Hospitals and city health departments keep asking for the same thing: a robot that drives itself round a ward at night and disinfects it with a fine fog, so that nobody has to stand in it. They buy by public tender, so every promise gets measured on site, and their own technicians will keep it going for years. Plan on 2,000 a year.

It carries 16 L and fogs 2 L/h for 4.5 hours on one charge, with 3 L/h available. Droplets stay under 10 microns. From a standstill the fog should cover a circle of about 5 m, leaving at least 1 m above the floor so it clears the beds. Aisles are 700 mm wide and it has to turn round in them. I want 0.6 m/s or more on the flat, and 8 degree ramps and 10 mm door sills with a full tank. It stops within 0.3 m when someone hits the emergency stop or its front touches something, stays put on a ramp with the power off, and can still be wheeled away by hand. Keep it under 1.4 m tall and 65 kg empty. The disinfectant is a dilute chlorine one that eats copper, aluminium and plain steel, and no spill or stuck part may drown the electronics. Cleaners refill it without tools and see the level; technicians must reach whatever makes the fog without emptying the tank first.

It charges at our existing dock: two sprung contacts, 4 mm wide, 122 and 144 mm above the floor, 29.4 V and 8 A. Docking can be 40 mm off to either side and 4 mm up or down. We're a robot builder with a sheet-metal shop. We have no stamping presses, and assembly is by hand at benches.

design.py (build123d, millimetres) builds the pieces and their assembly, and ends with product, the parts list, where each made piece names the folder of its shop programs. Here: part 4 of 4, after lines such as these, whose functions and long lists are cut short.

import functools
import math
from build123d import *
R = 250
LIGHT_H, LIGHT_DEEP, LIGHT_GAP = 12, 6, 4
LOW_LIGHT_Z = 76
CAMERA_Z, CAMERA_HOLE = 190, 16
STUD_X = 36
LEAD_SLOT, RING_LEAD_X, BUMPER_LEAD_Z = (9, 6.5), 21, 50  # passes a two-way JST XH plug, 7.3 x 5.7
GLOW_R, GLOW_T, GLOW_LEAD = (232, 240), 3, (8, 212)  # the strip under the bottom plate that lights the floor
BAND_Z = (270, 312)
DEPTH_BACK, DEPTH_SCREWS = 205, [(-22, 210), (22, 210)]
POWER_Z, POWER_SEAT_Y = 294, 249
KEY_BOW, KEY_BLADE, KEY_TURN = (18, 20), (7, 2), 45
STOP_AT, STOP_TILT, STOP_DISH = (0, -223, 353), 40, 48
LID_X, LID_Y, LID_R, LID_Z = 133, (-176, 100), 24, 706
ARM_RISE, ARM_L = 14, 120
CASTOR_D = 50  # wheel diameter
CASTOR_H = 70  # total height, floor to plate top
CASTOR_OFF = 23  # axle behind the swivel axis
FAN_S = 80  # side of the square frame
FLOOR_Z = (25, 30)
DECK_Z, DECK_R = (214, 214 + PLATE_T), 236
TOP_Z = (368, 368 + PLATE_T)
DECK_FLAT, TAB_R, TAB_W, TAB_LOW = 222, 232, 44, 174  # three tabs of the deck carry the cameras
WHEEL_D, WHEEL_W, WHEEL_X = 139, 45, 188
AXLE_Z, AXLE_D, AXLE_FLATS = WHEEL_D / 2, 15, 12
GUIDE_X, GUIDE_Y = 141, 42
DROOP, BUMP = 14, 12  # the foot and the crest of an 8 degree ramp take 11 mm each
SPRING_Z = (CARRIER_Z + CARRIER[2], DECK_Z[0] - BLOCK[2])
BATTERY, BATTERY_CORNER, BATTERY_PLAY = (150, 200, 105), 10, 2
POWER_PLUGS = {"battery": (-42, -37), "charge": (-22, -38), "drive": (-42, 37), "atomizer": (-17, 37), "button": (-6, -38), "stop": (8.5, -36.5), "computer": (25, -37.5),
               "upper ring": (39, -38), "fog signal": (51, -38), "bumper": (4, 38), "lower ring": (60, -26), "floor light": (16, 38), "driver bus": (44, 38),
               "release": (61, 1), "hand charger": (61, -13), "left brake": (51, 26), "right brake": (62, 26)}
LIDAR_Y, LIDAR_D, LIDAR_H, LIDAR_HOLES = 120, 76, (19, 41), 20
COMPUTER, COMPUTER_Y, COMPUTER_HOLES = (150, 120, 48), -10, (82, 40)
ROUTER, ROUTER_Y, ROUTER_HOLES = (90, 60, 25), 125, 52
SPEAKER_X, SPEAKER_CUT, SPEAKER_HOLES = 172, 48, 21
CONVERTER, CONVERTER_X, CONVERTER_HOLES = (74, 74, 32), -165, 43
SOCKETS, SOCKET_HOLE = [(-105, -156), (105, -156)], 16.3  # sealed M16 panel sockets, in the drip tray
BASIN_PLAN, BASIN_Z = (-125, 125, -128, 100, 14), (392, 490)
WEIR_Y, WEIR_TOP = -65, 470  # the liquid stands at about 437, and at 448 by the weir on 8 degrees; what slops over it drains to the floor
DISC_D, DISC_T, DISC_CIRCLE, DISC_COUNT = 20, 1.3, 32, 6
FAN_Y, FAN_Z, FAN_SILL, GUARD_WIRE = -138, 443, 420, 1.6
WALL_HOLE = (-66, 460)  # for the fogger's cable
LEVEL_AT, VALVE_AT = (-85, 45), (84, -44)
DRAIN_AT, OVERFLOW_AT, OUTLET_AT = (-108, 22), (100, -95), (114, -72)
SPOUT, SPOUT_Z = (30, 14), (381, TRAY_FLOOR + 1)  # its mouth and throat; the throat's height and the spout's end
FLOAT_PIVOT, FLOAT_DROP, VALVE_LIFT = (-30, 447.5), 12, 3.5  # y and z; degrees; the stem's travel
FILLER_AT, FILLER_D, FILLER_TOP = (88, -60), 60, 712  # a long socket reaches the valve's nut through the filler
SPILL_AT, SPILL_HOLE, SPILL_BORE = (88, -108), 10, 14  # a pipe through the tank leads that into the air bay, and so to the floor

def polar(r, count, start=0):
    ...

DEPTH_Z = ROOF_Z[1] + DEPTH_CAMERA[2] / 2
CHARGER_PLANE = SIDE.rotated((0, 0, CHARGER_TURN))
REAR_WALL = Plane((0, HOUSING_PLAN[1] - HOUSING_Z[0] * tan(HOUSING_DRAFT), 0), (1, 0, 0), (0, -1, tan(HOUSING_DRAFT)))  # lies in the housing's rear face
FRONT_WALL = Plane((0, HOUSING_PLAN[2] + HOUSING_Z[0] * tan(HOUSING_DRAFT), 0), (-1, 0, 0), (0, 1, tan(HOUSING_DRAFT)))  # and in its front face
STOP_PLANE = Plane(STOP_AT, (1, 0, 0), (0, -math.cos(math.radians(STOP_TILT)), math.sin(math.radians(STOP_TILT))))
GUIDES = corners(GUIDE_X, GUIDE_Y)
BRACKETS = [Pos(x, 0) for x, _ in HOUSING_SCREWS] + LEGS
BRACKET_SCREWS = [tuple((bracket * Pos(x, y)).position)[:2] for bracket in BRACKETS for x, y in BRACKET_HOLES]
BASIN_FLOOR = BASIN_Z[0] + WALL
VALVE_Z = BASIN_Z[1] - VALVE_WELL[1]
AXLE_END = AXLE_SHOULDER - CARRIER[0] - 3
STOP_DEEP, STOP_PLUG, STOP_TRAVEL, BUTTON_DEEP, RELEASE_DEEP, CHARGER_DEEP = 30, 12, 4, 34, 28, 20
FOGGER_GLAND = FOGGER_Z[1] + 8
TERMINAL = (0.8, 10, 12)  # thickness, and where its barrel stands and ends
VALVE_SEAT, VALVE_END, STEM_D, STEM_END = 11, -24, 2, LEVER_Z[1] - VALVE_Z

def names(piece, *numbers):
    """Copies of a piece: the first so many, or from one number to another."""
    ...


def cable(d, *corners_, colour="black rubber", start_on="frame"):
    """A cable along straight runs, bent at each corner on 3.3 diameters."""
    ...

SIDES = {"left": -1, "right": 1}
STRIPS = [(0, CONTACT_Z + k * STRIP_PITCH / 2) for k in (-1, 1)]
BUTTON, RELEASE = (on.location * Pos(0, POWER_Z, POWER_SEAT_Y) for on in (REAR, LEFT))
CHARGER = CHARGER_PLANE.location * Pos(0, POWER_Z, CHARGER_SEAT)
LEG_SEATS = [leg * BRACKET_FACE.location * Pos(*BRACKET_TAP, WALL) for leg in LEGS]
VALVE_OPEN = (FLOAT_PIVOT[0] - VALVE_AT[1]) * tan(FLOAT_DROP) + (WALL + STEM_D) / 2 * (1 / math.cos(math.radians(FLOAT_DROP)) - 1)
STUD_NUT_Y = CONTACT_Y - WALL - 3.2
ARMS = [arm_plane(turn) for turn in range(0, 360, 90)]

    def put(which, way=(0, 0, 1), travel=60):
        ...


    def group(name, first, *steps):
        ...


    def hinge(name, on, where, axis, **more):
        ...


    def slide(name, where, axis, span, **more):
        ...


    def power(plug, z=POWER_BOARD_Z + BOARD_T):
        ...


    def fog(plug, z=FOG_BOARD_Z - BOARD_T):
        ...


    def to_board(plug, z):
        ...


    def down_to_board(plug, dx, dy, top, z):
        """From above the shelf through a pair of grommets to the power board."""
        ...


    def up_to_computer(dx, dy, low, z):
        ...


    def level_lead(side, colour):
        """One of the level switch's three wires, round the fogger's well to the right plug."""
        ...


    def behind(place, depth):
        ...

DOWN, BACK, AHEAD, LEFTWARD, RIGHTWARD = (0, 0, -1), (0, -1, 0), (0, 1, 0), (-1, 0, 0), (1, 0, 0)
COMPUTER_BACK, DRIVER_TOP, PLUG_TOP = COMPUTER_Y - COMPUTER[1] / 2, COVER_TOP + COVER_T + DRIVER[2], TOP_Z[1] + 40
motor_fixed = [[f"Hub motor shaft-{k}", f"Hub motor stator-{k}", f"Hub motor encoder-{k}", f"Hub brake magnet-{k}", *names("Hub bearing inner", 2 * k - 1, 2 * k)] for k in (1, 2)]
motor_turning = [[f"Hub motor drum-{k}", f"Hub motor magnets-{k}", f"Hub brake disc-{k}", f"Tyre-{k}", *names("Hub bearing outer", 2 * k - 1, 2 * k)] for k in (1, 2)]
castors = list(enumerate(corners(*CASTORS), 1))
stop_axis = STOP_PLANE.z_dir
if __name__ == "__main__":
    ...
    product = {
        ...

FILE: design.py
        "joins": [
            ["Skirt-1", "Bottom plate-1", "weld"],  # MIG stitches from below
            ["Tank top-1", "Tank-1", "weld"],  # hot-plate weld round the rim, the chimney and the spill pipe
            *[[f"Arm-{k}", "Nozzle hub-1", "weld"] for k in range(1, 5)],  # a hot-gas bead closes each root from inside
            *[[f"Nozzle tip-{k}", f"Arm-{k}", "weld"] for k in range(1, 5)], ["Hub cap-1", "Nozzle hub-1", "weld"], ["Float-1", "Float lever-1", "weld"],  # hot-plate welds
            *[[f"Bush-{k}", f"Wheel carrier-{(k - 1) // 2 % 2 + 1}", "press"] for k in range(1, 9)],
            *[[f"Buffer-{k}", f"Guide rod-{(k - 1) % 4 + 1}", "press"] for k in range(1, 9)],
            *[[copy, "Battery cover-1", "press"] for copy in names("Driver stud", 4) + names("Board standoff", 4)],
            *[[f"Strip stud-{k}", f"Charging strip-{(k + 1) // 2}", "press"] for k in range(1, 5)],
            *[[copy, "Top plate-1", "press"] for copy in names("Board standoff", 5, 8)],
            *[[copy, "Rear shell-1", "press"] for copy in names("Panel insert", 4)],  # melted in
            ["Lower light ring-1", "Front shell-1", "glue"], ["Lower light ring-1", "Rear shell-1", "glue"], ["Upper light ring-1", "Light hoop-1", "glue"],  # their tape peels off when a cover is changed
            ["Bumper-1", "Front shell-1", "glue"], ["Floor light-1", "Bottom plate-1", "glue"], ["Battery pad-1", "Battery cover-1", "glue"],
            ["Light hoop-1", "Shoulder band-1", "glue"], ["Level pane-1", "Housing-1", "glue"], ["Head seal-1", "Nozzle hub-1", "press"],
            ["Basin seal-1", "Tank-1", "press"], ["Filler cap-1", "Tank top-1", "press"], ["Grille-1", "Housing-1", "snap"], ["Grille-1", "Shoulder-1", "snap"], ["Filter-1", "Grille-1", "press"],
            ["Drain hose-1", "Hose tail-1", "press"], ["Overflow hose-1", "Drip tray-1", "press"], ["Drain plug-1", "Drain hose-1", "press"],
            ["Hose clamp-1", "Drain hose-1", "clamp"], ["Overflow clamp-1", "Overflow hose-1", "clamp"], ["Hose clip-1", "Drain hose-1", "clamp"],
            *[[copy, other, "press"] for copy in names("Peg sleeve", 4) for other in ("Tank top-1", "Fixed lid-1")],
            ["Mast seal-1", "Mist tube-1", "press"], ["Mast seal-1", "Tank top-1", "press"],
            ["Collar-1", "Tank top-1", "rests"],
        ],
        "joints": [
            *[slide(f"{side} suspension", (x * GUIDE_X, 0, AXLE_Z), (0, 0, 1), [-DROOP, BUMP]) for side, x in SIDES.items()],
            *[hinge(f"{side} wheel", f"{side} suspension", (x * WHEEL_X, 0, AXLE_Z), (-1, 0, 0)) for side, x in SIDES.items()],
            *[hinge(f"castor {k} swivel", "frame", (x, y, CASTOR_H), (0, 0, 1)) for k, (x, y) in castors],
            *[hinge(f"castor {k} wheel", f"castor {k} swivel", (x, y - CASTOR_OFF, CASTOR_D / 2), (-1, 0, 0)) for k, (x, y) in castors],
            hinge("lidar", "frame", (0, LIDAR_Y, DECK_Z[1] + LIDAR_H[0]), (0, 0, 1)),
            hinge("fan", "frame", (0, FAN_Y, FAN_Z), BACK),
            hinge("float", "frame", (VALVE_AT[0], *FLOAT_PIVOT), RIGHTWARD, range=[0, FLOAT_DROP], holds_by="load"),
            slide("tank valve", (*VALVE_AT, VALVE_Z + VALVE_END), (0, 0, 1), [-VALVE_OPEN, VALVE_LIFT - VALVE_OPEN]),
            slide("filler lid", (*FILLER_AT, LID_Z), (0, 0, 1), [0, 40], loose=True),  # lifted off its pegs, then taken away sideways
            slide("stop button", STOP_AT, -stop_axis, [0, STOP_TRAVEL]),
            hinge("power key", "frame", BUTTON.position, BACK, range=[0, 90 - KEY_TURN]),  # upright, it is off
            slide("brake release", RELEASE.position, RIGHTWARD, [0, 3]),
        ],
        "followers": [{"joint": "tank valve", "between": ["Float valve poppet-1", "Float lever-1"], "toward": -1}],
        "stops": [{"joint": f"{side} suspension", "at": end, "between": [f"Bush-{2 * k + shift}", f"Buffer-{2 * k + shift}"]} for k, side in enumerate(SIDES, 1) for end, shift in ((-DROOP, 0), (BUMP, 4))]
                 + [{"joint": "float", "at": 0, "between": ["Float-1", "Basin-1"]}],
        "springs": [{"copy": f"Spring-{k}", "from": ["left suspension" if x < 0 else "right suspension", [x, y, SPRING_Z[0]]], "to": ["frame", [x, y, SPRING_Z[1]]]} for k, (x, y) in enumerate(GUIDES, 1)],
        # A full robot takes 3.9 N m a wheel to climb 8 degrees and 3.4 to stand there. The driver is set to 0.8 m/s, and to 0.3 m/s where the inertial sensor finds a slope;
        # it speeds up with 0.5 m/s2 and slows down with 1.6 at most, which takes a friction of 0.3 and leaves the rear castors on the floor.
        "drives": [
            *[{"joint": f"{side} wheel", "by": [f"Hub motor stator-{k}", f"Hub motor magnets-{k}"], "rated": 4, "peak": 9, "speed": 1200, "brake": True} for k, side in enumerate(SIDES, 1)],
            {"joint": "lidar", "by": ["Lidar base-1", "Lidar rotor-1"], "rated": 0.005, "peak": 0.015, "speed": 3600},
            {"joint": "fan", "by": ["Fan frame-1", "Fan rotor-1"], "rated": 0.005, "peak": 0.01, "speed": 28800},
        ],
        "tools": [{"on": "Tank-1", "at": [0, -30, 595], "payload_kg": 16}],
        "rolls": {"along": [0, 1, 0], "wheels": [["left wheel", "Tyre-1"], ["right wheel", "Tyre-2"], *[[f"castor {k} wheel", f"Castor wheel-{k}"] for k, _ in castors]]},
        "carries": [{"on": ["Tank-1"], "newtons": 160}],
        # Supply rails
        #   BAT   24 V (21 to 29.4 V), battery, 30 A fuse F1; charged from the two strips, 8 A, through fuse F4 and an ideal diode that keeps them dead
        #   SPARE 24 V, BAT through 3 A fuse F5, ahead of key and stop button: the brake release; a 29.4 V 2 A hand charger feeds it, and so the battery, through diode D8
        #   DRIVE 24 V, BAT through the 30 A relay K1: servo driver, 2 x 5 A rated and 2 x 11.3 A peak in the phases, 17 A at most from the rail; its brake output, 0.8 A
        #         a PTC charges DRIVE before K1 closes; the controller measures DRIVE, and won't start if it stays up with the stop pressed
        #   FOG   24 V regulated, converter, fed from DRIVE through 10 A fuse F2 (7 A on a flat battery): atomizer board, which switches the fogger (5.4 A, left plug) and the fan (0.2 A, right plug)
        #   LOGIC 24 V, BAT through 3 A fuse F3 and the key switch: constant-current light strips 3 x 0.25 A, relay coil, the 12 V converter
        #   12 V, 3 A, step-down converter: computer, which feeds the router over the network cable, and lidar, cameras and depth camera with 5 V over USB
        #   5 V, 0.1 A, regulator: the power board's controller, which reads bumper and stop button and talks to computer, servo driver and atomizer board
        #   BRAKE 24 V, from the driver's brake output or from the release button, each through a diode: the two brake coils, 0.4 A each
        # The stop button's first contact feeds K1's coil, its second the servo driver's enable input. A window comparator drops both when the bumper is pressed or its lead is broken;
        # the controller reads it on an ADC pin. Any of these, or a loss of supply, takes the torque off and lets the brakes fall in:
        # the full robot stops from 0.8 m/s in 0.16 m, or 0.2 m at a friction of 0.3, and at that friction from 0.3 m/s down 8 degrees in 0.17 m.
        # The release button lifts both brakes and breaks the driver's enable, so that a stopped, switched-off or flat robot can be wheeled away.
        # Each hub motor's phases, encoder and brake share one cable to the servo driver, where the brake's two cores branch off to the power board.
        # The level switch shares the right plug with the fan; the speaker plugs into the computer.
        "cables": [
            cable(7, (0, -BATTERY[1] / 2, 90), (0, -132, 90), (POWER_PLUGS["battery"][0], -140, 182), *to_board("battery", 182), colour="red rubber"),
            cable(6, *to_board("drive", 188)[::-1], (POWER_PLUGS["drive"][0], 30, 188), (POWER_PLUGS["drive"][0], 30, DRIVER_TOP), colour="red rubber"),
            cable(4, *to_board("driver bus", 182)[::-1], (POWER_PLUGS["driver bus"][0], 18, 182), (POWER_PLUGS["driver bus"][0], 18, DRIVER_TOP)),
            *[cable(6, (x * (WHEEL_X + AXLE_END), 0, AXLE_Z), (x * 96, 0, AXLE_Z), (x * 96, -25, 115), (x * 96, 50, 150), (x * 96, 50, 190), (x * 52, 60, 190), (x * 52, 60, DRIVER_TOP), start_on=f"{side} suspension")
              for side, x in SIDES.items()],
            *[cable(3, (x * 52, 48, DRIVER_TOP), (x * 52, 48, 177), *to_board(f"{side} brake", 177)) for side, x in SIDES.items()],
            *[cable(3.5, (TERMINAL[1] - STUD_X, STUD_NUT_Y - TERMINAL[2], z), (TERMINAL[1] - STUD_X, 197 + 8 * k, z), (TERMINAL[1] - STUD_X, 197 + 8 * k, 195 + 5 * k), (power("charge")[0] + 5 * k - 2.5, 100, 195 + 5 * k),
                    (power("charge")[0] + 5 * k - 2.5, power("charge")[1], 195 + 5 * k), (power("charge")[0] + 5 * k - 2.5, *power("charge")[1:]), colour=("black rubber", "red rubber")[k]) for k, (_, z) in enumerate(STRIPS)],
            cable(3, (0, R, BUMPER_LEAD_Z), (0, 150, BUMPER_LEAD_Z), (0, 112, BUMPER_LEAD_Z), (4, 112, 184), *to_board("bumper", 184)),
            cable(3, (RING_LEAD_X, LIGHT_DEEP + 0.9 - R, LOW_LIGHT_Z + LIGHT_H / 2), (RING_LEAD_X, -215, LOW_LIGHT_Z + LIGHT_H / 2), (60, -150, 110), (60, -115, 168), *to_board("lower ring", 168)),
            cable(3, (GLOW_LEAD[0], GLOW_R[0], FLOOR_Z[0] - GLOW_T / 2), (GLOW_LEAD[0], 224, 21), (GLOW_LEAD[0], 209, 21), (GLOW_LEAD[0], 209, 44), (GLOW_LEAD[0], 140, 44), (16, 112, 44), (16, 112, 180), *to_board("floor light", 180)),
            # a loop of 250 mm on the shelf lets the shoulder be lifted to reach the stop button's plug
            cable(4, *[STOP_PLANE.offset(-STOP_DEEP - STOP_PLUG - k).origin for k in (0, 22)], (-45, -155, 305), (-135, -140, 290), (-130, -180, 283), (-45, -190, 283), (-20, -150, 306), *down_to_board("stop", 0, 3.5, 306, 184)),
            cable(4, (0, BUTTON_DEEP - POWER_SEAT_Y, POWER_Z), (0, -180, POWER_Z), *down_to_board("button", -3, -2.5, POWER_Z + 4, 190)),
            cable(4, behind(RELEASE, RELEASE_DEEP), (-207, 0, POWER_Z), (-207, -100, POWER_Z), (-75, -120, POWER_Z), (-75, -120, 192), (-66, -104, 172), (-66, power("release")[1], 172),
                  *to_board("release", 172)),
            cable(4, behind(CHARGER, CHARGER_DEEP), behind(CHARGER, 50), (-208, 55, 302), (-208, -104, 302), (-120, -132, POWER_Z), (-75, -130, POWER_Z), (-75, -130, 164),
                  (-55, -108, 164), (-55, power("hand charger")[1], 172), *to_board("hand charger", 172), colour="red rubber"),
            cable(3, (RING_LEAD_X, LIGHT_DEEP + 0.9 - R, BAND_Z[1] + LIGHT_H / 2), (RING_LEAD_X, -200, BAND_Z[1] + LIGHT_H / 2), *down_to_board("upper ring", 3, -2.5, BAND_Z[1] - 6, 196)),
            cable(5, (-55, COMPUTER_BACK, 300), (-55, -100, 300), *down_to_board("computer", -72, 0, 300, 196)),
            cable(6, (CONVERTER_X + 15, -CONVERTER[0] / 2, 300), (CONVERTER_X + 15, -105, 304), (-78.5, -125, 304), (-78.5, -125, 180), (-78.5, -62, 180), *to_board("atomizer", 180), colour="red rubber"),
            cable(6, (CONVERTER_X - 15, -CONVERTER[0] / 2, 300), (CONVERTER_X - 15, -85, 300), (-150, -110, 328), fog("power", 328), fog("power"), colour="red rubber"),
            *[cable(d, (*socket, TOP_Z[1] - 12), (*socket, 338), fog(plug, 338), fog(plug)) for socket, plug, d in zip(SOCKETS, ("fogger", "base"), (6, 5))],
            cable(5, fog("signal"), fog("signal", 330), *down_to_board("fog signal", 75, -4, 330, 180)),
            cable(3.5, (0, DEPTH_BACK, DEPTH_Z), (0, 178, DEPTH_Z), (66, 178, DEPTH_Z), (66, COMPUTER_Y + COMPUTER[1] / 2, DEPTH_Z)),
            cable(3.5, (0, LIDAR_Y, DECK_Z[1]), (0, LIDAR_Y, 202), (60, 0, 202), *up_to_computer(-4.5, 0.5, 202, 292)),
            cable(3.5, (0, TAB_R - 20, CAMERA_Z), (0, 180, CAMERA_Z), (70, 100, 196), *up_to_computer(-2, 4, 196, 300)),
            cable(3.5, (TAB_R - 20, 0, CAMERA_Z), (100, 0, CAMERA_Z), *up_to_computer(4.5, 0.5, CAMERA_Z, 316)),
            cable(3.5, (20 - TAB_R, 0, CAMERA_Z), (-100, 0, CAMERA_Z), (-90, -40, 190), (60, -40, 190), *up_to_computer(2, 4, 190, 308)),
            cable(5, (0, COMPUTER_Y + COMPUTER[1] / 2, 288), (0, ROUTER_Y - ROUTER[1] / 2, 288)),
            cable(3, (SPEAKER_X - 20, 0, 298), (COMPUTER[0] / 2, 0, 298)),
            cable(6, (0, 0, FOGGER_GLAND), (0, 0, 436), (-62, -30, 436), (-80, -45, WEIR_TOP + 6), (-70, -78, WEIR_TOP + 6), (WALL_HOLE[0], -105, WALL_HOLE[1]), (WALL_HOLE[0], SOCKETS[0][1], WALL_HOLE[1]),
                  (*SOCKETS[0], 440), (*SOCKETS[0], PLUG_TOP)),
            cable(3, (0, FAN_Y - 3, FAN_Z - FAN_S / 2), (0, FAN_Y - 3, 388), (70, -150, 388), (70, SOCKETS[1][1], 432), *[(SOCKETS[1][0] + 2, SOCKETS[1][1] + 2, z) for z in (432, PLUG_TOP)]),
            level_lead(-1, "black rubber"), level_lead(0, "blue rubber"), level_lead(1, "red rubber"),
        ],
        "order": [
            {"put": ["Bottom plate-1"]}, put("Skirt-1", DOWN), put("Floor light-1", DOWN), put(["Floor grommet-1", "Outlet grommet-1"]),
            *[step for k, _ in castors for step in (
                group(f"castor {k}", f"Castor bracket-{k}", put([f"Castor plate-{k}", f"Castor fork-{k}", f"Castor wheel-{k}"], DOWN, 80), put(names("Castor screw", 4 * k - 3, 4 * k - 1), DOWN, 80),
                      {"put": [f"Castor screw-{4 * k}"], "path": [[0, 0, -17], [0, -60, 0]]}, put(names("Castor nut", 4 * k - 3, 4 * k))),
                put(f"@castor {k}", travel=80))],
            put(names("Foot screw", 16)), put(names("Post", 4)), put(names("Post screw", 4), DOWN),
            # Each wheel unit is closed on the bench: its springs are pressed 13 mm, with 74 N, once the carrier is on the rods, and stay captive from then on
            *[step for k, side in enumerate(SIDES, 1) for a, b in [(2 * k - 1, 2 * k)] for step in (
                group(f"{side} carrier", f"Wheel carrier-{k}", put(names("Bush", a, b), DOWN), put(names("Bush", a + 4, b + 4)),
                      put(motor_fixed[k - 1] + motor_turning[k - 1], travel=120), put(f"Axle cap-{k}"), put(names("Cap screw", a, b))),
                group(f"{side} wheel unit", f"Guide block-{k + 2}", put(names("Guide rod", a, b), DOWN), put(names("Rod washer", a + 4, b + 4)), put(names("Rod screw", a + 4, b + 4)),
                      put(names("Buffer", a + 4, b + 4), DOWN, 100), put(names("Spring", a, b), DOWN, 190), put(f"@{side} carrier", DOWN, 120), put(names("Buffer", a, b), DOWN),
                      put(f"Guide block-{k}", DOWN), put(names("Rod washer", a, b), DOWN), put(names("Rod screw", a, b), DOWN)),
                put(f"@{side} wheel unit", travel=230))],
            put(names("Block screw", 4), DOWN),
            group("battery cover", "Battery cover-1", put(names("Driver stud", 4) + names("Board standoff", 4), DOWN, 120), put("Battery pad-1", DOWN, 120), put("Servo driver-1"), put(names("Lock nut", 4)),
                  put("Power board-1"), put(names("Board screw", 4))),
            put("@battery cover", travel=200), put(names("Foot screw", 17, 20), travel=200),
            put("Battery-1", DOWN, 130), put("Battery hatch-1", DOWN), put(names("Foot screw", 21, 28), DOWN),
            group("middle deck", "Middle deck-1", put([*names("Grommet", 4), "Hose grommet-1"]), put("Slot liner-1"), put(names("Screw M4", 4)), put("Hose clip-1", DOWN), put("Screw M4-13", DOWN),
                  put(names("Slot post", 4)), put(names("Post screw", 9, 12), DOWN),
                  put(["Lidar base-1", "Lidar rotor-1"]), put(names("Screw M3", 4), DOWN),
                  *[step for k, way in enumerate(polar(1, 4)[:3], 1) for step in (put(f"Camera-{k}", (-round(way[0]), -round(way[1]), 0), 30), put(names("Screw M3", 2 * k + 3, 2 * k + 4), (round(way[0]), round(way[1]), 0), 30))]),
            put("@middle deck"), put(names("Post screw", 5, 8) + names("Block screw", 5, 8)),
            *[group(f"strip {k}", f"Charging strip-{k}", put(names("Strip stud", 2 * k - 1, 2 * k), AHEAD, 30)) for k in (1, 2)],
            group("front shell", "Front shell-1", put("Contact carrier-1", AHEAD), put("@strip 1", AHEAD), put("@strip 2", AHEAD), put(names("Nut", 4), BACK),
                  put(names("Ring terminal", 2), BACK), put(names("Lock nut", 5, 6), BACK), put("Bumper-1", AHEAD, 270)),
            put("@front shell", AHEAD, 260), put(names("Cover screw", 5, 8), AHEAD),  # its leads are plugged in from the open rear
            group("board shelf", "Board shelf-1", put([*names("Grommet", 5, 8), "Hose grommet-2"]), put(names("Upper post", 4)), put(names("Post screw", 17, 20), DOWN), put("Speaker-1", DOWN), put(names("Screw M3", 11, 14), DOWN),
                  put(["Computer-1", "Router-1", "Converter-1"]), put(names("Screw M4", 5, 12))),
            group("shoulder band", "Shoulder band-1", put("@board shelf"), put(names("Pillar", 4)), put(names("Band screw", 4), DOWN),
                  put(["Power switch body-1", "Power switch lamp-1", "Power switch barrel-1", "Power key-1"], BACK), put("Power switch nut-1", AHEAD),
                  put(["Release button body-1", "Release button lamp-1", "Release button cap-1"], LEFTWARD), {"put": ["Release button nut-1"], "path": [[30, 0, 0], [0, 0, 80]]},
                  put("Charger socket-1", CHARGER_PLANE.z_dir), {"put": ["Charger socket nut-1"], "path": [list(CHARGER_PLANE.z_dir * -22), [0, 0, 80]]},
                  {"put": ["Depth camera-1"], "path": [[0, -15, 0], [0, 0, 80]]}, put(names("Screw M3", 15, 16), DOWN), put("Light hoop-1"), {"put": ["Upper light ring-1"], "in_place": "wound"}),
            put("@shoulder band"), put(names("Post screw", 13, 16), travel=110),
            group("top plate", "Top plate-1", put(names("Board standoff", 5, 8)), put("Atomizer board-1", DOWN), put(names("Board screw", 5, 8), DOWN)),
            put("@top plate"), put(names("Post screw", 21, 24)),
            group("drip tray", "Drip tray-1", put(names("Socket", 2), DOWN), put(names("Socket nut", 2))), put("@drip tray", travel=80),
            put(names("Housing bracket", len(BRACKETS))), put(names("Bracket screw", len(BRACKET_SCREWS)), travel=100),
            group("float", "Float-1", put("Float lever-1")),
            group("atomizer", "Basin-1", put(["Level switch-1", "Hose tail-1"], travel=160), put(["Level switch nut-1", "Hose tail nut-1"], DOWN),
                  put(["Fogger case-1", *names("Piezo disc", DISC_COUNT), *names("Disc ring", DISC_COUNT)], travel=120), put(names("Tapping screw", 3), travel=100), put("Lead grommet-1", BACK),
                  put(["Fan frame-1", "Fan rotor-1"], BACK), put("Fan guard-1", BACK), put(names("Fan screw", 4), BACK), put("@float", travel=70)),
            put("@atomizer", travel=130), put(names("Plug", 2), travel=120),
            {"put": ["Drain hose-1", "Overflow hose-1"], "in_place": "threaded"}, {"put": ["Hose clamp-1", "Overflow clamp-1"], "in_place": "threaded"},
            {"put": ["Drain plug-1"], "path": [[16, 0, 0], [0, 0, -40], [0, -90, 0]]},
            # The leads from above are plugged into the power board while the rear is still open
            group("rear shell", "Rear shell-1", put(names("Panel insert", 4), BACK)), put("@rear shell", BACK, 260), put(names("Cover screw", 4), BACK), {"put": ["Lower light ring-1"], "in_place": "wound"},
            put("Service panel-1", BACK), put(names("Panel screw", 4), BACK),
            group("shoulder", "Shoulder-1", put("Stop button disc-1", stop_axis), put(["Stop button body-1", "Stop button head-1"], stop_axis), put("Stop button nut-1", -stop_axis), put("Stop button plug-1", -stop_axis, 30)),
            put("@shoulder", travel=180), put(names("Cover screw", 9, 12), travel=100),
            group("tank", "Tank-1", put("Basin seal-1", DOWN), put(["Float valve body-1", "Float valve poppet-1"], DOWN), put("Float valve nut-1", travel=200), put("Tank top-1"), put("Filler cap-1")),
            put("@tank", travel=90), *[put(copy, Plane(seat).z_dir) for k, seat in enumerate(LEG_SEATS, 1) for copy in (f"Leg washer-{k}", f"Screw M4-{13 + k}")],

            group("housing", "Housing-1", put("Level pane-1", -FRONT_WALL.z_dir, 20)), put("@housing", travel=390), put(names("Bracket screw", 13, 14), FRONT_WALL.z_dir),
            group("grille", "Grille-1", put("Filter-1", -REAR_WALL.z_dir)), put("@grille", REAR_WALL.z_dir),
            put("Mist tube-1", travel=80), put("Tapping screw-4", BACK), put("Mast seal-1", travel=480), put("Collar-1", travel=480), put(names("Peg sleeve", 4)),
            {"put": ["Fixed lid-1"], "path": [[0, 0, 40], [-200, 0, 0]]},
            {"put": ["Filler lid-1"], "path": [[0, 0, 40], [200, 0, 0]]},
            *[group(f"arm {k}", f"Arm-{k}", put(f"Nozzle tip-{k}", arm.z_dir, 20)) for k, arm in enumerate(ARMS, 1)],
            group("head", "Nozzle hub-1", *[put(f"@arm {k}") for k in range(1, 5)], put("Hub cap-1"), put("Head seal-1", DOWN)),
            put("@head"), put("Tapping screw-5", AHEAD),
        ],
        "show": [
            {"move": {"power key": 90 - KEY_TURN}, "seconds": 0.3},
            {"light": True, "move": {"power key": 0, "lidar": 360, "fan": 720, "float": FLOAT_DROP}, "seconds": 0.7, "steady": True},
            {"move": {"roll": 700, "lidar": 1440, "fan": 2880, "float": FLOAT_DROP - 3}, "seconds": 2.5},
            {"move": {"left suspension": 10, "right suspension": 10, "lidar": 1800, "fan": 3600}, "seconds": 0.5},
            {"move": {"left suspension": 0, "right suspension": 0, "lidar": 2160, "fan": 4320, "float": FLOAT_DROP}, "seconds": 0.5},
            {"move": {"roll": 600, **{f"castor {k} swivel": 180 for k, _ in castors}, "lidar": 2520, "fan": 5040}, "seconds": 0.7},
            {"move": {"roll": 0, "lidar": 3240, "fan": 6480}, "seconds": 1.5},
            {"move": {"stop button": STOP_TRAVEL}, "seconds": 0.3},
            {"move": {"brake release": 3}, "seconds": 0.3},
        ],
        "spec": {
            "size": [520, 535, 1230], "grams": 55000, "volts": 24, "watts": 180, "run_hours": 4.5,  # at 2 L/h, also on a battery aged to 80 %; 3 L/h takes about 220 W
            "flows": [{"of": "air", "bar": 0.0006, "in": [0, FAN_Y + 4, FAN_Z + 28], "out": list(ARMS[0].offset(ARM_L).origin), "bore": 15},
                      {"of": "water", "bar": 0.02, "in": [*VALVE_AT, VALVE_Z + 20], "out": [VALVE_AT[0] + 4.5, VALVE_AT[1], VALVE_Z + VALVE_END + 11], "open": {"float": 0}, "shut": {"float": FLOAT_DROP}, "bore": 1.5},
                      {"of": "water", "bar": 0.001, "in": [*SPILL_AT, LID_Z - 1], "out": [*SPILL_AT, BASIN_Z[1] + 2], "bore": 8},  # from the gutter into the open air bay,
                      {"of": "water", "bar": 0.001, "in": [*OVERFLOW_AT, BASIN_FLOOR - 2], "out": [*OVERFLOW_AT, SPOUT_Z[1] + 1], "bore": 12},  # through its spout
                      {"of": "water", "bar": 0.001, "in": [*OVERFLOW_AT, TOP_Z[1]], "out": [*OUTLET_AT, FLOOR_Z[0]], "bore": 11}],  # and from the tray's funnel to the floor
        },
    }
